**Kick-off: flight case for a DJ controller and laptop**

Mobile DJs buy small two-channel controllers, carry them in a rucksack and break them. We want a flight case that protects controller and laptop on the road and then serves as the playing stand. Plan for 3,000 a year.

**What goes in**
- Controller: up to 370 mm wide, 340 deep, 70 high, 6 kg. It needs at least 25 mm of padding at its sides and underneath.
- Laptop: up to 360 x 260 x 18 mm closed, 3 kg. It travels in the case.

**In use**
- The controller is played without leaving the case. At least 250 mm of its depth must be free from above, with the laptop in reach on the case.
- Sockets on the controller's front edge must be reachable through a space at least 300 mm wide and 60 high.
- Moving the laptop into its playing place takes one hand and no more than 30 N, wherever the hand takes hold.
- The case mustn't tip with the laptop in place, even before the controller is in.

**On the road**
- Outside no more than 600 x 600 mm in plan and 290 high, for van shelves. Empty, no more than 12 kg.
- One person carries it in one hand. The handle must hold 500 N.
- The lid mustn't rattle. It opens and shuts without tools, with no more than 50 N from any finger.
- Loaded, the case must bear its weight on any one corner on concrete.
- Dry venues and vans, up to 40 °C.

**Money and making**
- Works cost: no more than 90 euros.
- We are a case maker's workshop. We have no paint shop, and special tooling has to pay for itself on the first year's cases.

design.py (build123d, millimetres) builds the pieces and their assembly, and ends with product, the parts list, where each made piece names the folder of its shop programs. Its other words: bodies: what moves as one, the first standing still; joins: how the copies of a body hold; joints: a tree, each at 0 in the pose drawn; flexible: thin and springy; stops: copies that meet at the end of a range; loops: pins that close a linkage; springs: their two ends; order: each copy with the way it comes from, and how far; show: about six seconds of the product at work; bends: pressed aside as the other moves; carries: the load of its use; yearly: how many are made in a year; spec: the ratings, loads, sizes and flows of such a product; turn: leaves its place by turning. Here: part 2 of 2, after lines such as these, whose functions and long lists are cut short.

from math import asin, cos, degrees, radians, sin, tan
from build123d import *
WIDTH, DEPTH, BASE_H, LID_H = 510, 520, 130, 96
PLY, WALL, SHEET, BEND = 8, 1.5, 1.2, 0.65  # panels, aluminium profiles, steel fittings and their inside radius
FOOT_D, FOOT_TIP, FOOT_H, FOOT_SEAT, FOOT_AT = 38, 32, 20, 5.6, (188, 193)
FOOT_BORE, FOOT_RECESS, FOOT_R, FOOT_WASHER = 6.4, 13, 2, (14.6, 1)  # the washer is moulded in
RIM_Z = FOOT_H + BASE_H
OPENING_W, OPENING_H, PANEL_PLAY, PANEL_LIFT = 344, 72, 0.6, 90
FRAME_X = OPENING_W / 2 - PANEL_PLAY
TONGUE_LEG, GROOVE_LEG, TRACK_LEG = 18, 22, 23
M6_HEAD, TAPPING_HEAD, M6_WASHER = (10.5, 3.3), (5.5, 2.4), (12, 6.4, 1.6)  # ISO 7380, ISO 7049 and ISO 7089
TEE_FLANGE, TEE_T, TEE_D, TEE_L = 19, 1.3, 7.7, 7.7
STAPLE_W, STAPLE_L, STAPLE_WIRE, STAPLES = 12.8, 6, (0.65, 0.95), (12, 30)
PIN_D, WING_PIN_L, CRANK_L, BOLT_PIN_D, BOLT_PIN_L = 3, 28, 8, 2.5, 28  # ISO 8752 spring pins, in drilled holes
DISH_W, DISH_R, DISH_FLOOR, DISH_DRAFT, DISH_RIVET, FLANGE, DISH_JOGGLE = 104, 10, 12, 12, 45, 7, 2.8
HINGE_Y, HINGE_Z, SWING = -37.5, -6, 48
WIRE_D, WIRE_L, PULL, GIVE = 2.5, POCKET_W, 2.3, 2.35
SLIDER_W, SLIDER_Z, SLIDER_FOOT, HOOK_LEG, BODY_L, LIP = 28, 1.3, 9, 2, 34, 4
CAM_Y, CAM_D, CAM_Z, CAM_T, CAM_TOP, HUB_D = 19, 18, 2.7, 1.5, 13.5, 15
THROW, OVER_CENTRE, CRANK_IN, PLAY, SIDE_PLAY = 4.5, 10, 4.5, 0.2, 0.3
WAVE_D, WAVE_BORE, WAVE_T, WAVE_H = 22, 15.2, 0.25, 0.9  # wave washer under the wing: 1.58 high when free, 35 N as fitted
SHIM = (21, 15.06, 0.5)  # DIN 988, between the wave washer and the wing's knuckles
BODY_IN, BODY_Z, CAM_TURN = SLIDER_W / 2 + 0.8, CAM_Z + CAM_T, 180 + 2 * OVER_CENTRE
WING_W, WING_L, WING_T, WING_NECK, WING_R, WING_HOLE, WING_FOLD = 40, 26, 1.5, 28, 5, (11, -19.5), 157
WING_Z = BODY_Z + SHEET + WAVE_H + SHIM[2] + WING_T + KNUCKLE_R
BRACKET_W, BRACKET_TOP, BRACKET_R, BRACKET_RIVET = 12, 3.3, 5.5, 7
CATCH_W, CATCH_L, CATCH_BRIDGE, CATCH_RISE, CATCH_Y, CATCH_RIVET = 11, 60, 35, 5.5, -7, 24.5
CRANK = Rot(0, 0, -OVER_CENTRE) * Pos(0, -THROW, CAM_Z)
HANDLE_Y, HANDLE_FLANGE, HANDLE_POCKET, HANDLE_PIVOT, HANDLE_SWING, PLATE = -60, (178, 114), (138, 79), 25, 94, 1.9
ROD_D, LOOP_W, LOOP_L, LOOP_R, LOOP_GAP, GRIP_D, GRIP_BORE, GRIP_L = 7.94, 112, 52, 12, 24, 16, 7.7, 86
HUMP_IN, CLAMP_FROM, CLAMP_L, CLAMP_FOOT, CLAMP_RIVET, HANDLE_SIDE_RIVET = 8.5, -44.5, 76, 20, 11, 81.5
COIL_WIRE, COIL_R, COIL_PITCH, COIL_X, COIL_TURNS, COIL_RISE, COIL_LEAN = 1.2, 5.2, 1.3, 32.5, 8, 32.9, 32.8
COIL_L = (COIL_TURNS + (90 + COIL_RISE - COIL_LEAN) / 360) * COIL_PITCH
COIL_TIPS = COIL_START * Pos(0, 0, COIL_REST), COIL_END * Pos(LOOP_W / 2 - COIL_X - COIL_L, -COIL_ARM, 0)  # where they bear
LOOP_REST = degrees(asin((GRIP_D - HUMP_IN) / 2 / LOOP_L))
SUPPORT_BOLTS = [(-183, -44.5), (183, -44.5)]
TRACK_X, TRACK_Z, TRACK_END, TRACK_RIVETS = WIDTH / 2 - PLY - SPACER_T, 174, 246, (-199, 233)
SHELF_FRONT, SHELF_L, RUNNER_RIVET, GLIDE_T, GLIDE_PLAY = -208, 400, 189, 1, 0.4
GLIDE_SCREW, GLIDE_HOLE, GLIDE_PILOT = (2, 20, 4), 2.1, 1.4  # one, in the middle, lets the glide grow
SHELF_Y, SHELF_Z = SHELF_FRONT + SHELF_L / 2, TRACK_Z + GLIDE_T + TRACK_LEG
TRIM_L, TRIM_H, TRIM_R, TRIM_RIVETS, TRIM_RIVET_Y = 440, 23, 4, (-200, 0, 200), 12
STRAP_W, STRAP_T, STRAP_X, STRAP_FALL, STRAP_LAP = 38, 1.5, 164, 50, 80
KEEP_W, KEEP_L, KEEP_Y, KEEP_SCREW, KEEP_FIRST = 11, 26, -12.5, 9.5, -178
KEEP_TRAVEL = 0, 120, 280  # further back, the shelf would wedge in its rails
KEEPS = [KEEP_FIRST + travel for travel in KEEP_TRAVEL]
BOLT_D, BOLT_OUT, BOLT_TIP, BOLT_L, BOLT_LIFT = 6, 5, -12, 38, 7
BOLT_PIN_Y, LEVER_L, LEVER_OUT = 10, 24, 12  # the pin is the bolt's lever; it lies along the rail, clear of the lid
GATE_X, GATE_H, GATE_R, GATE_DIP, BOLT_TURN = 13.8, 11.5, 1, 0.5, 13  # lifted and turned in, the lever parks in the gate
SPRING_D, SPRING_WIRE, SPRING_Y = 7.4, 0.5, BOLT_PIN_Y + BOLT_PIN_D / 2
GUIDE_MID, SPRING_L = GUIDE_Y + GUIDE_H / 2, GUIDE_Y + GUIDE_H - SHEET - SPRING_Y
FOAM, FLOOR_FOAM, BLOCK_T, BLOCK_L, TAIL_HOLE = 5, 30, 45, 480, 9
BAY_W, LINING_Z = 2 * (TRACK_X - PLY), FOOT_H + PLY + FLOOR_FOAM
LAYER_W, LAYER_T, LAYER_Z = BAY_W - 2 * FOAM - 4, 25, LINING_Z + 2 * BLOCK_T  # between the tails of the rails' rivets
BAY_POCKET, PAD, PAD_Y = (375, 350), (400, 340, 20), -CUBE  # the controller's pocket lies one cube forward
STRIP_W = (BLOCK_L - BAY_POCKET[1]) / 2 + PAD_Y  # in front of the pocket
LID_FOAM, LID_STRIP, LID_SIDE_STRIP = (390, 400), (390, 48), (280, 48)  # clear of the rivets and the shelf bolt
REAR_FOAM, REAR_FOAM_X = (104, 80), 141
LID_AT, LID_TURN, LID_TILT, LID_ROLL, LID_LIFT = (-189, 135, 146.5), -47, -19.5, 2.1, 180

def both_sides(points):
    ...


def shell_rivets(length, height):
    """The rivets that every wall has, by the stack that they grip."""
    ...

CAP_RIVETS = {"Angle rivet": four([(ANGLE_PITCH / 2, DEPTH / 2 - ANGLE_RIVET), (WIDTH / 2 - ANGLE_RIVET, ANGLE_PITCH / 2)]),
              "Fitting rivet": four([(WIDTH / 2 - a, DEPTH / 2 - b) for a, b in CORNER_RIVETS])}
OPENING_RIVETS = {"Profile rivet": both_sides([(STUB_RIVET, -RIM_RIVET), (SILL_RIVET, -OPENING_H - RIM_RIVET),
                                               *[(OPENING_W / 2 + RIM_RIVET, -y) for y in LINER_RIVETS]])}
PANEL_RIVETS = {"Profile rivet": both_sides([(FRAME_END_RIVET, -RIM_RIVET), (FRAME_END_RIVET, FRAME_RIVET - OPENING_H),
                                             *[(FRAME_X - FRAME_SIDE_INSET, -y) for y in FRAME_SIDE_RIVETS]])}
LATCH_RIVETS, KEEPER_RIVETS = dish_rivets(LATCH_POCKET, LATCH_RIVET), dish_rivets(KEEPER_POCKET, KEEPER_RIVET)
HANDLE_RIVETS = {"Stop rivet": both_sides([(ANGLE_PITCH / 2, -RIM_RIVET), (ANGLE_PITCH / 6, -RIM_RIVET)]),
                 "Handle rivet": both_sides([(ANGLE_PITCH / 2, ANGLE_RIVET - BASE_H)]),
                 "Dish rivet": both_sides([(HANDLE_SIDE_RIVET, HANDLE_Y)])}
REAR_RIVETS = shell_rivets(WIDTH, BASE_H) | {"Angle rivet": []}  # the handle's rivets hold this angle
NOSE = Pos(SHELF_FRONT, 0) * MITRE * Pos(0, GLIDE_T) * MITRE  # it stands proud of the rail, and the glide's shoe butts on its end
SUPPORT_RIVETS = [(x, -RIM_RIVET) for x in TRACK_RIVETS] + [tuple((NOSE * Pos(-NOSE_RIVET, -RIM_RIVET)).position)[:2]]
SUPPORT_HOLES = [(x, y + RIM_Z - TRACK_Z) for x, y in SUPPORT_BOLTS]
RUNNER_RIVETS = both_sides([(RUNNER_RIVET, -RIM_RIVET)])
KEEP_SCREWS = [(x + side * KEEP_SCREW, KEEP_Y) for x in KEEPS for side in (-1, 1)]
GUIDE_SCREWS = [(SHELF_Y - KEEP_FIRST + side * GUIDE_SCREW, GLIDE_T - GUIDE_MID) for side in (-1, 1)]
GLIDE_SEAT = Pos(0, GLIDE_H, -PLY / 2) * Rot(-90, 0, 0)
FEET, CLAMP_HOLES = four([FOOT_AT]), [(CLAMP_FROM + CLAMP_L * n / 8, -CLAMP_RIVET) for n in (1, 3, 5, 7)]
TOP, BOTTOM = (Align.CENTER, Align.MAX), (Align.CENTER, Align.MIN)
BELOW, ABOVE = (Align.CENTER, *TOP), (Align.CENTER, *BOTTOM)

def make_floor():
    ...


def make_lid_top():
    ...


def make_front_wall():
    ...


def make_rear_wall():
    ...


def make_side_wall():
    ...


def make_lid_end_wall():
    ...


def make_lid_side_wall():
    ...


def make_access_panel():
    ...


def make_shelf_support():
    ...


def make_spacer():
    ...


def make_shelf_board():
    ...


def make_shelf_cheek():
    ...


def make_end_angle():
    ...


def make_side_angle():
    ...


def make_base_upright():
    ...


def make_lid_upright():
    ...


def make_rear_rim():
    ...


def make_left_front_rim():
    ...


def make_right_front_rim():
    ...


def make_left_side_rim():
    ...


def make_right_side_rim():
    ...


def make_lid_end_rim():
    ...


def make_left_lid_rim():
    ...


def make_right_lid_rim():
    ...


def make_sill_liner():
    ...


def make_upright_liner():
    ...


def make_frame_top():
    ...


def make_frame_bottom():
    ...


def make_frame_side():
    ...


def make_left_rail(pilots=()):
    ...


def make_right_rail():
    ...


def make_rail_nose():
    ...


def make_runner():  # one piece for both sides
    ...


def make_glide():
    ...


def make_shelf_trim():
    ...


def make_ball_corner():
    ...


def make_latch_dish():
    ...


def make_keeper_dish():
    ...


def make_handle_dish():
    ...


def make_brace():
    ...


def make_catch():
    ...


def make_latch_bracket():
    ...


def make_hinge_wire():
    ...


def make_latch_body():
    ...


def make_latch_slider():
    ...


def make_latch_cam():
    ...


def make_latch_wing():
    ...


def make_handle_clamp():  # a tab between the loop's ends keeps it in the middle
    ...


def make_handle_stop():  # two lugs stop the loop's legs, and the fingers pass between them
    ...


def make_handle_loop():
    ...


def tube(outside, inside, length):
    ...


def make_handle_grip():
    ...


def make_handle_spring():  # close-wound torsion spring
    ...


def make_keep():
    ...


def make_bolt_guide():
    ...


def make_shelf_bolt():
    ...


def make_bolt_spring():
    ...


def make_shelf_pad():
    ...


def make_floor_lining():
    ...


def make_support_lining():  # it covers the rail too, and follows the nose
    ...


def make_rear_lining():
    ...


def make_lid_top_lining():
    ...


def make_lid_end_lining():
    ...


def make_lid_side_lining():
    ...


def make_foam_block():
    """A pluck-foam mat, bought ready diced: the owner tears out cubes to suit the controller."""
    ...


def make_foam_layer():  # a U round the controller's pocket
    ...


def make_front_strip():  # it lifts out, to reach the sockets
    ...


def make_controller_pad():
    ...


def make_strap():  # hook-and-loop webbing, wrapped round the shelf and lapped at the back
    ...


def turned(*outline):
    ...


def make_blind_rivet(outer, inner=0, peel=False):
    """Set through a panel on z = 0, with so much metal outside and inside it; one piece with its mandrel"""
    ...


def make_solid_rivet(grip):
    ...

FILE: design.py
def screw(d, length, head_d, head_h):
    with BuildPart() as part:
        Cylinder(head_d / 2, head_h, align=ABOVE)
        fillet(part.edges().sort_by(Axis.Z)[-1], 0.8 * head_h)
        Cylinder(d / 2, length, align=BELOW)
        with BuildSketch(Plane.XY.offset(head_h)):
            RegularPolygon(d / 3, 6, major_radius=False)
        extrude(amount=-0.6 * head_h, mode=Mode.SUBTRACT)
    return part.part


def make_foot_screw():
    return screw(6, 16, *M6_HEAD)


def make_support_screw():
    return screw(6, 35, *M6_HEAD)


def make_keep_screw():
    return screw(2.9, 9.5, *TAPPING_HEAD)

def make_glide_screw():
    d, length, head = GLIDE_SCREW
    return turned((0, 0), (head / 2, 0), (d / 2, (d - head) / 2), (d / 2, 1.2 * d - length), (0, -length))


def spring_pin(d, length):
    with BuildPart() as pin:
        Cylinder(d / 2, length, align=BELOW)
        chamfer(pin.edges().filter_by(GeomType.CIRCLE), 0.2 * d, 0.1 * d)
        Cylinder(0.3 * d, length, align=BELOW, mode=Mode.SUBTRACT)
        with Locations((0, -d / 2)):
            Box(0.12 * d, d, length, align=BELOW, mode=Mode.SUBTRACT)
    return pin.part


def make_wave_washer():  # three waves
    rise, turns = (WAVE_H - WAVE_T) / 2, [radians(a) for a in range(0, 360, 10)]
    rims = [Edge.make_spline([(d / 2 * cos(a), d / 2 * sin(a), rise + rise * cos(3 * a)) for a in turns], periodic=True)
            for d in (WAVE_BORE, WAVE_D)]
    with BuildPart() as washer:
        extrude(Face.make_surface_from_curves(*rims), amount=WAVE_T, dir=(0, 0, 1))
    return washer.part


def make_tee_nut():
    r = TEE_FLANGE / 2
    return turned((3, TEE_T), (r, TEE_T), (r, 0), (TEE_D / 2, 0), (TEE_D / 2, -TEE_L), (3, -TEE_L))


def make_staple():
    thick, wide = STAPLE_WIRE
    with BuildPart() as staple:
        with BuildSketch(Plane.XZ):
            with Locations((0, thick)):
                Rectangle(STAPLE_W, STAPLE_L, align=TOP)
            Rectangle(STAPLE_W - 2 * thick, STAPLE_L, align=TOP, mode=Mode.SUBTRACT)
        extrude(amount=wide / 2, both=True)
    return staple.part


def make_foot_washer():
    bore, rim, top = FOOT_BORE / 2, FOOT_WASHER[0] / 2, FOOT_WASHER[1] - FOOT_SEAT
    return turned((bore, -FOOT_SEAT), (rim, -FOOT_SEAT), (rim, top), (bore, top))


def make_foot():
    with BuildPart() as foot:
        add(turned((FOOT_BORE / 2, 0), (FOOT_BORE / 2, -FOOT_SEAT), (FOOT_RECESS / 2, -FOOT_SEAT), (FOOT_RECESS / 2, -FOOT_H),
                   (FOOT_TIP / 2, -FOOT_H), (FOOT_D / 2, 0)))
        fillet(foot.edges().group_by(Axis.Z)[0].sort_by(SortBy.RADIUS)[-1], FOOT_R)
        add(make_foot_washer(), mode=Mode.SUBTRACT)
    return foot.part


# Where the copies lie, in the order of assembly

PLACES, BODIES = {}, {"base": []}
OUT, UP, FLIP = (0, 0, 1), (0, 1, 0), Rot(0, 180, 0)
INSIDE = Pos(0, 0, -PLY) * FLIP


def towards(place, way):
    return [round(v, 5) for v in (Location((0, 0, 0), place.orientation) * Pos(Vector(way).normalized())).position]


def put(body, name, places, way=OUT, travel=40, **words):
    """Places copies of a piece on a body. They come in along way, in the piece's axes; returns the steps."""
    steps = {}
    for place in places:
        PLACES.setdefault(name, []).append(place)
        copy, side = f"{name}-{len(PLACES[name])}", towards(place, way)
        BODIES.setdefault(body, []).append(copy)
        step = str(side) if "rivet" in name else copy  # parallel rivets are set in one step
        steps.setdefault(step, {"put": [], "from": side, "travel": travel, **words})["put"].append(copy)
    return list(steps.values())


def at(frame, centres):
    return [frame * Pos(*centre) for centre in centres]


def rivet(body, frames, *patterns):
    return [step for pattern in patterns for name, centres in pattern.items()
            for step in put(body, name, [place for frame in frames for place in at(frame, centres)])]


def group(name, steps, place, way=OUT, travel=40):
    return [{"group": name, "steps": steps}, {"put": ["@" + name], "from": towards(place, way), "travel": travel}]


def wall(turn, out):
    return Rot(0, 0, turn) * Pos(0, -out, 0) * Rot(90, 0, 0)


def edging(body, ends, sides, height, upright):
    """Angles, ball corners and braces of a shell."""
    walls = [(w, WIDTH) for w in ends] + [(w, DEPTH) for w in sides]
    foot = Pos(0, -height) * Rot(0, 0, 180)
    return [*put(body, "End angle", [w * foot for w in ends], (0, 1, 1)),
            *put(body, "Side angle", [w * foot for w in sides], (0, 1, 1)),
            *put(body, upright, [w * Pos(length / 2, 0) * Rot(0, 0, -90) for w, length in walls], (0, 1, 1)),
            *put(body, "Ball corner", [w * Pos(length / 2, -height) * Rot(0, 0, -90) for w, length in walls], (1, 1, 1), 80),
            *put(body, "Brace", [w * Pos(length / 2, 0) for w, length in walls], (1, 0, 1), 60)]


def latch(name, frame):
    hinge = frame * Pos(0, HINGE_Y, HINGE_Z)
    body = hinge * Rot(SWING, 0, 0)
    cam = body * Pos(0, CAM_Y) * Rot(0, 0, CAM_TURN)
    wing = cam * Pos(0, 0, WING_Z)
    lift = THROW * (1 + cos(radians(OVER_CENTRE)))
    works = [*put(name + " body", "Latch body", [body]),
             *put(name + " cam", "Latch cam", [cam], (0, 0, -1)),
             *put(name + " slider", "Latch slider", [body * Pos(0, lift)], UP),
             *put(name + " cam", "Crank pin", [cam * CRANK * Pos(0, 0, CRANK_IN)], (0, 0, -1)),
             *put(name + " body", "Wave washer", [body * Pos(0, CAM_Y, BODY_Z + SHEET)]),
             *put(name + " cam", "Shim ring", [cam * Pos(0, 0, BODY_Z + SHEET + WAVE_H)]),
             *put(name + " wing", "Latch wing", [wing]),
             *put(name + " cam", "Wing pin", [wing * Rot(0, 90, 0) * Pos(0, 0, WING_PIN_L / 2)])]
    steps = [*put("base", "Latch dish", [frame]),
             *put("base", "Latch bracket", [hinge]),
             *put("base", "Small rivet", at(frame * Pos(0, 0, SHEET - DISH_FLOOR), both_sides([(BRACKET_RIVET, HINGE_Y)]))),
             *group(name + " works", works, frame),
             *put(name + " pin", "Hinge wire", [hinge], (1, 0, 0), DISH_W)]
    n = len(PLACES["Latch dish"])
    JOINTS.extend([
        # The wire bows, and its ends stay in the dish
        joint(name + " give", "slide", "base", name + " pin", hinge, UP, [0, GIVE], after={name + " swing": -SWING},
              holds_by=[f"Hinge wire-{n}", f"Latch dish-{n}"]),
        joint(name + " swing", "hinge", name + " pin", name + " body", hinge, (1, 0, 0), [-SWING, 0], holds_by="hand"),
        joint(name + " wing", "hinge", name + " cam", name + " wing", wing, (-1, 0, 0), [0, WING_FOLD],
              holds_by=[f"Shim ring-{n}", f"Latch wing-{n}"]),
        joint(name + " turn", "hinge", name + " body", name + " cam", cam, OUT, [-CAM_TURN, 0], after={name + " wing": 90},
              holds_by=[f"Wave washer-{n}", f"Shim ring-{n}"]),
        joint(name + " hook", "slide", name + " body", name + " slider", body * Pos(0, CAM_Y, SLIDER_Z), UP,
              [-lift, 2 * THROW - lift])])
    LOOPS.append({"between": [name + " slider", name + " cam"], "type": "slot", "at": (cam * CRANK).position,
                  "axis": towards(cam, OUT), "along": towards(body, (1, 0, 0))})
    return group(name, steps, frame)


def joint(name, kind, on, moves, place, axis, span, **words):
    return {"name": name, "type": kind, "on": on, "moves": moves, "at": place.position,
            "axis": towards(place, axis), "range": span, **words}


def keeper(name, frame):
    floor = frame * Pos(0, CATCH_Y, -DISH_FLOOR)
    return group(name, [*put("lid", "Keeper dish", [frame]), *put("lid", "Catch", [floor]),
                        *put("lid", "Small rivet", at(floor * Pos(0, 0, SHEET), both_sides([(CATCH_RIVET, 0)])))], frame)

def feet(places):
    """Each foot comes with its washer."""
    rubbers, washers = (put("base", name, [p * FLIP for p in places], (0, 0, -1)) for name in ("Foot", "Foot washer"))
    return [{**rubber, "put": rubber["put"] + washer["put"]} for rubber, washer in zip(rubbers, washers)]


def support(side, frame, outer):
    """A shelf support with its rail; outer turns a point of it to face the case's wall."""
    steps = [*put("base", "Shelf support", [frame]),
             *put("base", side + " rail", [frame], UP),
             *put("base", "Rail nose", [frame * NOSE], UP),
             *put("base", "Profile rivet", [p * outer for p in at(frame, SUPPORT_RIVETS)]),
             *put("base", "Tee nut", [p * outer * INSIDE for p in at(frame, SUPPORT_HOLES)])]
    if side == "Right":
        steps += [*put("base", "Keep", at(frame, [(x, KEEP_Y, WALL) for x in KEEPS])),
                  *put("base", "Keep screw", at(frame * Pos(0, 0, WALL + SHEET), KEEP_SCREWS))]
    return group(side + " support", steps, frame, UP, 160)


JOINTS, LOOPS = [], []
WALLS = [wall(0, DEPTH / 2), wall(90, WIDTH / 2), wall(180, DEPTH / 2), wall(270, WIDTH / 2)]
FRONT, RIGHT, REAR, LEFT = [Pos(0, 0, RIM_Z) * w for w in WALLS]
SIDES, FLOOR = [RIGHT, LEFT], Pos(0, 0, FOOT_H) * Rot(180, 0, 0)
LID = Pos(LID_AT) * Rot(0, 0, LID_TURN) * Rot(0, LID_TILT, 0) * Rot(LID_ROLL, 0, 0)
LID_ENDS, LID_SIDES = ([LID * Rot(180, 0, 0) * w for w in WALLS[n::2]] for n in (0, 1))
LID_TOP = LID * Pos(0, 0, LID_H)
TRACKS = [Pos(0, 0, TRACK_Z) * wall(90, out) for out in (TRACK_X, PLY - TRACK_X)]
RUNNERS = [t * Pos(SHELF_Y, GLIDE_T) * Rot(0, 0, 180) for t in TRACKS]
SHELF = Pos(0, SHELF_Y, SHELF_Z)
BOLT = TRACKS[0] * Pos(KEEP_FIRST, 0, WALL + BOLT_OUT) * Rot(-90, 0, 0) * Rot(0, 0, -LEVER_OUT)
HANDLE = REAR * Pos(0, HANDLE_Y)
CLAMP = HANDLE * Pos(0, HANDLE_PIVOT, -DISH_FLOOR)
PIVOT = CLAMP * Pos(0, 0, HUMP_IN / 2)
LOOP = PIVOT * Rot(-LOOP_REST, 0, 0)

ORDER = [
    *put("base", "Floor", [FLOOR]),
    *put("base", "Side wall", SIDES),
    *put("base", "Front wall", [FRONT]),
    *put("base", "Rear wall", [REAR]),

    *put("base", "Sill liner", [FRONT * Pos(0, -OPENING_H)], UP, 100),
    *put("base", "Upright liner", [f * Pos(OPENING_W / 2, 0) * Rot(0, 0, 90) for f in (FRONT, FRONT * INSIDE)], (1, 0, 0), 100),
    *put("base", "Left front rim", [FRONT], UP),
    *put("base", "Right front rim", [FRONT], UP),
    *put("base", "Left side rim", SIDES, UP),
    *put("base", "Right side rim", SIDES, UP),
    *put("base", "Rear rim", [REAR], UP),
    *edging("base", [FRONT, REAR], SIDES, BASE_H, "Base upright"),
    *rivet("base", [FLOOR], CAP_RIVETS),
    *rivet("base", [FRONT], shell_rivets(WIDTH, BASE_H), OPENING_RIVETS),
    *rivet("base", [REAR], REAR_RIVETS),
    *rivet("base", SIDES, shell_rivets(DEPTH, BASE_H)),
    *latch("right latch", RIGHT),
    *latch("left latch", LEFT),
    *rivet("base", SIDES, LATCH_RIVETS),
    *group("handle", [
        *put("base", "Handle dish", [HANDLE]),
        *group("loop", [*put("handle", "Handle loop", [LOOP]),
                        *put("handle", "Handle grip", [LOOP * Pos(-GRIP_L / 2, -LOOP_L) * Rot(0, 90, 0)], along="Handle loop-1"),
                        *put("base", "Handle spring", [PIVOT], turn={"at": PIVOT.position, "axis": [1, 0, 0], "angle": 60},
                             path=[[COIL_X + COIL_L / 2, 0, 0], [0, 40, 0]])], HANDLE),
        *put("base", "Handle clamp", [CLAMP]),
        *put("base", "Clamp rivet", at(CLAMP * Pos(0, 0, PLATE), CLAMP_HOLES))], HANDLE),
    *put("base", "Handle stop", [HANDLE * Pos(0, 0, WALL + PLATE)]),
    *rivet("base", [REAR], HANDLE_RIVETS),
    *put("base", "Tee nut", [p * INSIDE for p in at(FLOOR, FEET)]),
    *feet(at(FLOOR, FEET)),
    *put("base", "Foot screw, thread lock", at(FLOOR * Pos(0, 0, FOOT_SEAT), FEET)),
    *put("base", "Spacer", [p * Pos(0, 0, -PLY) for side in SIDES for p in at(side, SUPPORT_BOLTS)], (0, 0, -1)),
    *support("Right", TRACKS[0], Pos()),
    *support("Left", TRACKS[1], INSIDE),
    *put("base", "Support washer", [p for side in SIDES for p in at(side, SUPPORT_BOLTS)]),
    *put("base", "Support screw, thread lock", [p * Pos(0, 0, M6_WASHER[2]) for side in SIDES for p in at(side, SUPPORT_BOLTS)]),
    *put("base", "Floor lining", [Pos(0, 0, FOOT_H + PLY)], travel=160),
    *put("base", "Support lining", [TRACKS[0] * Pos(0, 0, -PLY - FOAM)], (0, 0, -1)),
    *put("base", "Support lining", [TRACKS[1]]),
    *put("base", "Rear lining", [REAR * Pos(x, y) * INSIDE for x, y in both_sides([(REAR_FOAM_X, HANDLE_Y)])]),
    *put("base", "Foam block", [Pos(0, 0, LINING_Z + n * BLOCK_T) for n in (0, 1)], travel=160),
    *put("base", "Foam layer", [Pos(0, STRIP_W / 2, LAYER_Z) * Rot(0, 0, 180)], travel=160),
    *put("base", "Front strip", [Pos(0, (STRIP_W - BLOCK_L) / 2, LAYER_Z)], travel=160),
    *put("base", "Controller pad", [Pos(0, PAD_Y, LAYER_Z + LAYER_T)], travel=160),
    *group("panel", [
        *put("panel", "Access panel", [FRONT]),
        *put("panel", "Frame bottom", [FRONT * Pos(0, -OPENING_H) * Rot(0, 0, 180)], UP),
        *put("panel", "Frame side", [f * Pos(FRAME_X, 0) * Rot(0, 0, -90) for f in (FRONT, FRONT * INSIDE)], UP),
        *put("panel", "Frame top", [FRONT], UP),
        *rivet("panel", [FRONT], PANEL_RIVETS)], FRONT, UP, PANEL_LIFT),
    *group("shelf", [
        *put("shelf", "Shelf board", [SHELF * Pos(0, 0, PLY)]),
        *put("shelf", "Shelf cheek", RUNNERS, UP),
        *put("shelf", "Runner", RUNNERS, UP),
        *put("shelf", "Profile rivet", at(RUNNERS[0], RUNNER_RIVETS) + at(RUNNERS[1] * INSIDE, RUNNER_RIVETS)),
        *put("shelf", "Glide", RUNNERS, (1, 0, 0), SHELF_L),
        *put("shelf", "Glide screw", [r * GLIDE_SEAT * Pos(0, 0, -PLAY) for r in RUNNERS]),
        *put("shelf", "Shelf trim", [SHELF * Pos(0, -SHELF_L / 2) * Rot(180, 0, 0)], UP),
        *put("shelf", "Trim rivet", at(SHELF * Pos(0, TRIM_RIVET_Y - SHELF_L / 2) * FLIP, [(x, 0) for x in TRIM_RIVETS])),
        *put("shelf", "Shelf pad", [SHELF * Pos(0, 0, PLY)]),
        *put("shelf", "Strap", at(SHELF, both_sides([(STRAP_X, 0)])), in_place="wound"),
        *put("shelf", "Staple", at(SHELF * FLIP * Pos(0, 0, STRAP_T), both_sides([(STRAP_X, SHELF_L / 2 - y) for y in STAPLES])))],
        Pos(), UP, 480),
    *put("shelf", "Bolt guide", [TRACKS[0] * Pos(KEEP_FIRST, GUIDE_MID, WALL)]),
    *put("shelf", "Keep screw", at(RUNNERS[0] * Pos(0, 0, WALL + SHEET), GUIDE_SCREWS)),
    *put("shelf", "Bolt spring", [BOLT * Pos(0, 0, SPRING_Y)], (0, -1, 0)),
    *put("bolt", "Shelf bolt", [BOLT]),
    *put("bolt", "Bolt pin", [BOLT * Pos(LEVER_L, 0, BOLT_PIN_Y) * Rot(0, 90, 0)]),
    *group("lid", [
        *put("lid", "Lid top", [LID_TOP]),
        *put("lid", "Lid side wall", LID_SIDES),
        *put("lid", "Lid end wall", LID_ENDS),
        *put("lid", "Left lid rim", LID_SIDES, UP),
        *put("lid", "Right lid rim", LID_SIDES, UP),
        *put("lid", "Lid end rim", LID_ENDS, UP),
        *edging("lid", LID_ENDS, LID_SIDES, LID_H, "Lid upright"),
        *keeper("right keeper", LID_SIDES[0]),
        *keeper("left keeper", LID_SIDES[1]),
        *rivet("lid", [LID_TOP], CAP_RIVETS),
        *rivet("lid", LID_ENDS, shell_rivets(WIDTH, LID_H)),
        *rivet("lid", LID_SIDES, shell_rivets(DEPTH, LID_H), KEEPER_RIVETS),
        *put("lid", "Lid top lining", [LID_TOP * INSIDE]),
        *put("lid", "Lid end lining", [w * Pos(0, -GROOVE_LEG - LID_STRIP[1] / 2) * INSIDE for w in LID_ENDS]),
        *put("lid", "Lid side lining", [w * Pos(0, -GROOVE_LEG - LID_STRIP[1] / 2) * INSIDE for w in LID_SIDES])], Pos(), OUT, 200)]


SHUT = Pos(0, 0, RIM_Z) * LID.inverse()
TWIST = sum((Vector(e).cross(Vector(towards(SHUT, e))) for e in [(1, 0, 0), UP, OUT]), Vector())
LID_ABOUT, LID_SWING = TWIST.normalized(), asin(TWIST.length / 2)
LID_DROP = SHUT.position.dot(LID_ABOUT) / LID_ABOUT.Z
ACROSS = SHUT.position - Vector(0, 0, LID_DROP)
LID_PIVOT = (ACROSS + LID_ABOUT.cross(ACROSS) / tan(LID_SWING / 2)) / 2


def latches(name, value):
    return {f"{side} latch {name}": value for side in ("right", "left")}


def copies(name, piece):
    return [place * piece for place in PLACES[name]]


if __name__ == "__main__":
    assembly = Compound(children=[
        *copies("Floor", make_floor()),  # Floor
        *copies("Side wall", make_side_wall()),  # Side wall
        *copies("Front wall", make_front_wall()),  # Front wall
        *copies("Rear wall", make_rear_wall()),  # Rear wall
        *copies("Lid top", make_lid_top()),  # Lid top
        *copies("Lid side wall", make_lid_side_wall()),  # Lid side wall
        *copies("Lid end wall", make_lid_end_wall()),  # Lid end wall
        *copies("Access panel", make_access_panel()),  # Access panel
        *copies("Shelf support", make_shelf_support()),  # Shelf support
        *copies("Spacer", make_spacer()),  # Spacer
        *copies("Shelf board", make_shelf_board()),  # Shelf board
        *copies("Shelf cheek", make_shelf_cheek()),  # Shelf cheek
        *copies("End angle", make_end_angle()),  # End angle
        *copies("Side angle", make_side_angle()),  # Side angle
        *copies("Base upright", make_base_upright()),  # Base upright
        *copies("Lid upright", make_lid_upright()),  # Lid upright
        *copies("Rear rim", make_rear_rim()),  # Rear rim
        *copies("Left front rim", make_left_front_rim()),  # Left front rim
        *copies("Right front rim", make_right_front_rim()),  # Right front rim
        *copies("Left side rim", make_left_side_rim()),  # Left side rim
        *copies("Right side rim", make_right_side_rim()),  # Right side rim
        *copies("Lid end rim", make_lid_end_rim()),  # Lid end rim
        *copies("Left lid rim", make_left_lid_rim()),  # Left lid rim
        *copies("Right lid rim", make_right_lid_rim()),  # Right lid rim
        *copies("Sill liner", make_sill_liner()),  # Sill liner
        *copies("Upright liner", make_upright_liner()),  # Upright liner
        *copies("Frame top", make_frame_top()),  # Frame top
        *copies("Frame side", make_frame_side()),  # Frame side
        *copies("Frame bottom", make_frame_bottom()),  # Frame bottom
        *copies("Left rail", make_left_rail()),  # Left rail
        *copies("Right rail", make_right_rail()),  # Right rail
        *copies("Rail nose", make_rail_nose()),  # Rail nose
        *copies("Runner", make_runner()),  # Runner
        *copies("Shelf trim", make_shelf_trim()),  # Shelf trim
        *copies("Ball corner", make_ball_corner()),  # Ball corner
        *copies("Brace", make_brace()),  # Brace
        *copies("Latch dish", make_latch_dish()),  # Latch dish
        *copies("Latch bracket", make_latch_bracket()),  # Latch bracket
        *copies("Latch body", make_latch_body()),  # Latch body
        *copies("Latch slider", make_latch_slider()),  # Latch slider
        *copies("Latch wing", make_latch_wing()),  # Latch wing
        *copies("Keeper dish", make_keeper_dish()),  # Keeper dish
        *copies("Catch", make_catch()),  # Catch
        *copies("Handle dish", make_handle_dish()),  # Handle dish
        *copies("Handle clamp", make_handle_clamp()),  # Handle clamp
        *copies("Handle stop", make_handle_stop()),  # Handle stop
        *copies("Hinge wire", make_hinge_wire()),  # Hinge wire
        *copies("Keep", make_keep()),  # Keep
        *copies("Bolt guide", make_bolt_guide()),  # Bolt guide
        *copies("Latch cam", make_latch_cam()),  # Latch cam
        *copies("Shelf bolt", make_shelf_bolt()),  # Shelf bolt
        *copies("Handle loop", make_handle_loop()),  # Handle loop
        *copies("Handle spring", make_handle_spring()),  # Handle spring
        *copies("Bolt spring", make_bolt_spring()),  # Bolt spring
        *copies("Handle grip", make_handle_grip()),  # Handle grip
        *copies("Glide", make_glide()),  # Glide
        *copies("Strap", make_strap()),  # Strap
        *copies("Shelf pad", make_shelf_pad()),  # Shelf pad
        *copies("Floor lining", make_floor_lining()),  # Floor lining
        *copies("Support lining", make_support_lining()),  # Support lining
        *copies("Rear lining", make_rear_lining()),  # Rear lining
        *copies("Lid top lining", make_lid_top_lining()),  # Lid top lining
        *copies("Lid end lining", make_lid_end_lining()),  # Lid end lining
        *copies("Lid side lining", make_lid_side_lining()),  # Lid side lining
        *copies("Foam block", make_foam_block()),  # Foam block
        *copies("Foam layer", make_foam_layer()),  # Foam layer
        *copies("Front strip", make_front_strip()),  # Front strip
        *copies("Controller pad", make_controller_pad()),  # Controller pad
        *copies("Foot", make_foot()),  # Foot
        *copies("Foot washer", make_foot_washer()),  # Foot washer
        *copies("Foot screw, thread lock", make_foot_screw()),  # Foot screw, thread lock
        *copies("Support screw, thread lock", make_support_screw()),  # Support screw, thread lock
        *copies("Support washer", tube(*M6_WASHER)),  # Support washer
        *copies("Keep screw", make_keep_screw()),  # Keep screw
        *copies("Glide screw", make_glide_screw()),  # Glide screw
        *copies("Staple", make_staple()),  # Staple
        *copies("Tee nut", make_tee_nut()),  # Tee nut
        *copies("Fitting rivet", make_blind_rivet(SHEET, peel=True)),  # Fitting rivet
        *copies("Angle rivet", make_blind_rivet(WALL, peel=True)),  # Angle rivet
        *copies("Trim rivet", make_blind_rivet(WALL, peel=True)),  # Trim rivet
        *copies("Brace rivet", make_blind_rivet(SHEET + WALL, peel=True)),  # Brace rivet
        *copies("Profile rivet", make_blind_rivet(WALL, WALL)),  # Profile rivet
        *copies("Rim rivet", make_blind_rivet(SHEET + WALL, WALL, peel=True)),  # Rim rivet
        *copies("Handle rivet", make_blind_rivet(PLATE + WALL, peel=True)),  # Handle rivet
        *copies("Dish rivet", make_blind_rivet(PLATE, peel=True)),  # Dish rivet
        *copies("Stop rivet", make_blind_rivet(2 * PLATE + WALL, WALL)),  # Stop rivet
        *copies("Small rivet", make_solid_rivet(2 * SHEET)),  # Small rivet
        *copies("Clamp rivet", make_solid_rivet(2 * PLATE)),  # Clamp rivet
        *copies("Wing pin", spring_pin(PIN_D, WING_PIN_L)),  # Wing pin
        *copies("Crank pin", spring_pin(PIN_D, CRANK_L)),  # Crank pin
        *copies("Bolt pin", spring_pin(BOLT_PIN_D, BOLT_PIN_L)),  # Bolt pin
        *copies("Wave washer", make_wave_washer()),  # Wave washer
        *copies("Shim ring", tube(*SHIM)),  # Shim ring
    ])


def made(names, material, finish, **words):
    return {name: {"folder": name.lower().replace(" ", "_"), "material": material, "finish": finish, **words}
            for name in names.split(", ")}


def blind_rivets(names, size):
    return {name: {"bought": size, "material": "aluminium AlMg3.5", "finish": "aluminium", "grams": 1.7, "set": True}
            for name in names.split(", ")}


def spring_pins(size, grams):
    return {"bought": "slotted spring pin ISO 8752 " + size, "material": "spring steel", "finish": "oiled spring steel", "grams": grams}


def pairs(first, how, *others):
    return [[other, first, how] for other in others]


product = {
    "name": "Flight case for a DJ controller",
    "yearly": 3000,
    "pieces": {
        **made("Floor, Side wall, Front wall, Rear wall, Lid top, Lid side wall, Lid end wall, Access panel, Shelf support, Spacer, "
               "Shelf board, Shelf cheek", "plywood", "#222224 plastic"),  # laminated poplar ply of 500 kg/m3
        **made("End angle, Side angle, Base upright, Lid upright, Rear rim, Left front rim, Right front rim, Left side rim, "
               "Right side rim, Lid end rim, Left lid rim, Right lid rim, Sill liner, Upright liner, Frame top, Frame side, "
               "Frame bottom, Left rail, Right rail, Rail nose, Runner, Shelf trim", "aluminium 6063-T6", "aluminium"),
        **made("Ball corner, Brace, Latch dish, Latch bracket, Latch body, Keeper dish, Handle dish, Handle stop, "
               "Keep, Bolt guide", "steel DC01", "chrome"),

        **made("Latch slider, Latch wing, Catch", "structural steel S355", "chrome"),  # cold-forming strip S355MC
        **made("Latch cam, Shelf bolt", "free-cutting steel 11SMnPb30", "zinc steel"),
        **made("Handle loop, Handle clamp", "mild steel S235", "chrome"),
        **made("Bolt spring", "stainless steel 304", "stainless steel"),
        **made("Handle spring", "stainless spring steel 301", "stainless steel"),
        **made("Hinge wire", "stainless spring steel 301", "stainless steel", flexible=True),
        **made("Handle grip", "rubber", "black rubber"),
        **made("Glide", "acetal (POM)", "black plastic"),  # PTFE-filled
        **made("Strap", "fabric", "#2c2e32 fabric"),  # hook-and-loop webbing
        **made("Shelf pad, Floor lining, Support lining, Rear lining, Lid top lining, Lid end lining, Lid side lining, "
               "Foam layer, Front strip, Controller pad",
               "foam", "#262624 foam"),  # EVA of 60 kg/m3
        "Foam block": {"bought": "pluck foam mat 436 x 480 x 45, ready diced in 25 mm cubes, polyurethane 28 kg/m3",
                       "material": "foam", "finish": "#262624 foam", "grams": 264},
        **blind_rivets("Fitting rivet, Angle rivet, Trim rivet, Brace rivet, Dish rivet",
                       "dome-head peel blind rivet for wood 4.8 x 18, aluminium, grip 9 to 11"),
        **blind_rivets("Rim rivet, Handle rivet", "dome-head peel blind rivet for wood 4.8 x 20, aluminium, grip 11 to 13"),
        **blind_rivets("Profile rivet", "dome-head blind rivet 4.8 x 16, aluminium, grip 10 to 12"),
        **blind_rivets("Stop rivet", "dome-head blind rivet 4.8 x 20, aluminium, grip 12 to 15"),
        "Small rivet": {"bought": "RIVET 3x2.4"},
        "Clamp rivet": {"bought": "RIVET 3x3.8"},
        "Wing pin": spring_pins("3 x 28, heavy duty", 0.93),
        "Crank pin": spring_pins("3 x 8, heavy duty", 0.25),
        "Bolt pin": spring_pins("2.5 x 28, heavy duty", 0.65),
        "Support washer": {"bought": "ISO7089 M6", "finish": "zinc steel"},
        "Wave washer": {"bought": "wave spring washer 15 x 22 x 0.25, for 15 mm shaft, 35 N", "material": "spring steel",
                        "finish": "bright steel", "grams": 0.39, "flexible": True},
        "Shim ring": {"bought": "shim ring 15 x 21 x 0.5, steel, DIN 988", "material": "steel strip, cold rolled", "finish": "steel",
                      "grams": 0.666},
        "Foot screw, thread lock": {"bought": "ISO7380 M6x16", "finish": "zinc steel"},
        "Support screw, thread lock": {"bought": "ISO7380 M6x35", "finish": "zinc steel"},
        "Glide screw": {"bought": "WOOD 2x20"},
        "Keep screw": {"bought": "TAPPING 2.9x9.5"},
        "Tee nut": {"bought": "pronged tee nut M6 x 9", "material": "mild steel", "finish": "zinc steel", "grams": 3.8,
                    "threads": [{"male": False, "d": 6, "pitch": 1, "from": [0, 0, -TEE_L], "to": [0, 0, TEE_T]}]},
        "Staple": {"bought": "staple 80/6, crown 12.8 x leg 6, upholstery", "material": "zinc steel", "finish": "zinc steel",
                   "grams": 0.1},
        "Foot": {"bought": "rubber foot 38 x 20, screw hole M6, 36 kg", "material": "rubber", "finish": "black rubber", "grams": 21.7},
        "Foot washer": {"bought": "rubber foot 38 x 20, screw hole M6, 36 kg", "material": "zinc steel", "finish": "zinc steel",
                        "grams": 1}},
    "bodies": BODIES,

    "joins": [*pairs("Floor-1", "glue", "Side wall-1", "Side wall-2", "Front wall-1", "Rear wall-1", "Floor lining-1"),
              *pairs("Lid top-1", "glue", "Lid side wall-1", "Lid side wall-2", "Lid end wall-1", "Lid end wall-2", "Lid top lining-1"),
              *pairs("Shelf board-1", "glue", "Shelf cheek-1", "Shelf cheek-2", "Shelf pad-1"),
              *pairs("Rear wall-1", "glue", "Rear lining-1", "Rear lining-2"),
              *pairs("Foam block-1", "rests", "Floor lining-1", "Foam block-2"),
              *pairs("Foam layer-1", "rests", "Foam block-2", "Controller pad-1"),
              ["Front strip-1", "Foam block-2", "rests"],
              *[[f"{a}-{n}", f"{b}-{n}", how] for n in (1, 2) for a, b, how in [
                  ("Lid end lining", "Lid end wall", "glue"), ("Lid side lining", "Lid side wall", "glue"),
                  ("Support lining", "Shelf support", "glue"),
                  ("Crank pin", "Latch cam", "press"), ("Wing pin", "Latch cam", "press")]],
              *[[f"Side wall-{n}", end, "glue"] for n in (1, 2) for end in ("Front wall-1", "Rear wall-1")],
              *[[f"Lid side wall-{n}", f"Lid end wall-{m}", "glue"] for n in (1, 2) for m in (1, 2)],
              *[[f"Spacer-{n + 1}", f"Side wall-{n // 2 + 1}", "glue"] for n in range(4)],
              ["Bolt pin-1", "Shelf bolt-1", "press"], ["Handle grip-1", "Handle loop-1", "press"]],
    "joints": [*JOINTS,
               # The lid has no hinge: the hand lifts it off and turns it freely
               joint("lid", "turn-slide", "base", "lid", Pos(LID_PIVOT), OUT,
                     {"slide": [LID_DROP, LID_LIFT], "turn": [0, degrees(LID_SWING)]}, about=LID_ABOUT, loose=True,
                     after={"lid.slide": LID_LIFT}),
               joint("panel", "slide", "base", "panel", FRONT, UP, [0, PANEL_LIFT], comes_out=True),
               joint("shelf", "slide", "base", "shelf", SHELF, UP, [0, TRACK_END - SHELF_FRONT], comes_out=True,
                     after={"bolt.slide": BOLT_LIFT}, holds_by=["Shelf bolt-1", "Keep-1"]),
               joint("bolt", "turn-slide", "shelf", "bolt", BOLT, OUT, {"slide": [0, BOLT_LIFT], "turn": [0, BOLT_TURN]},
                     after={"bolt.slide": BOLT_LIFT}),
               joint("handle", "hinge", "base", "handle", PIVOT, (-1, 0, 0), [0, HANDLE_SWING])],
    "stops": [{"joint": "handle", "at": HANDLE_SWING, "between": ["Handle loop-1", "Handle stop-1"]},
              {"joint": "handle", "at": 0, "between": ["Handle grip-1", "Handle dish-1"]},
              {"joint": "shelf", "at": 0, "between": ["Glide-1", "Rail nose-1"]},
              {"joint": "panel", "at": 0, "between": ["Frame bottom-1", "Sill liner-1"]},
              *[{"joint": f"{side} latch {name}", "at": value, "between": [f"{a}-{n}", f"{b}-{n}"]}
                for n, side in enumerate(("right", "left"), 1)
                for name, value, a, b in [("swing", 0, "Latch body", "Latch dish"), ("turn", -CAM_TURN, "Crank pin", "Latch slider")]]],
    "springs": [{"copy": "Bolt spring-1", "from": ["shelf", (BOLT * Pos(0, 0, SPRING_Y + SPRING_L)).position],
                 "to": ["bolt", (BOLT * Pos(0, 0, SPRING_Y)).position]},
                {"copy": "Handle spring-1", "from": ["base", (PIVOT * COIL_TIPS[0]).position],
                 "to": ["handle", (PIVOT * COIL_TIPS[1]).position]}],
    "show": [{"move": {"lid.slide": LID_LIFT, "bolt.slide": BOLT_LIFT}, "seconds": 0.7},
             {"move": {"bolt.turn": BOLT_TURN}, "seconds": 0.2},
             {"move": {"panel": PANEL_LIFT, "shelf": KEEP_TRAVEL[-1], "handle": 90}, "seconds": 1.1},
             {"move": {"panel": 0, "shelf": 0, "handle": 0}, "seconds": 1.1},
             {"move": {"bolt.turn": 0}, "seconds": 0.2},
             {"move": {"bolt.slide": 0, "lid.turn": degrees(LID_SWING)}, "seconds": 0.7},
             {"move": {"lid.slide": LID_DROP, **latches("wing", 90)}, "seconds": 0.9},
             {"move": latches("swing", -SWING), "seconds": 0.4},
             {"move": latches("turn", -CAM_TURN / 2) | latches("give", PULL), "seconds": 0.4},
             {"move": latches("turn", -CAM_TURN), "seconds": 0.4},
             {"move": latches("wing", 0), "seconds": 0.4}],
    "loops": LOOPS,
    "bends": [[f"Hinge wire-{n}", f"Latch dish-{n}"] for n in (1, 2)],
    "carries": [{"on": ["Shelf pad-1"], "newtons": 30}, {"on": ["Foam block-2"], "newtons": 60}],
    "spec": {"grams": 10900, "loads": [{"joint": "handle", "newtons": 500}],
             "work": [{"drive": "right latch turn", "by": "hand", "out": "right latch hook", "travel": 8.9, "newtons": 200}]},
    "order": ORDER}
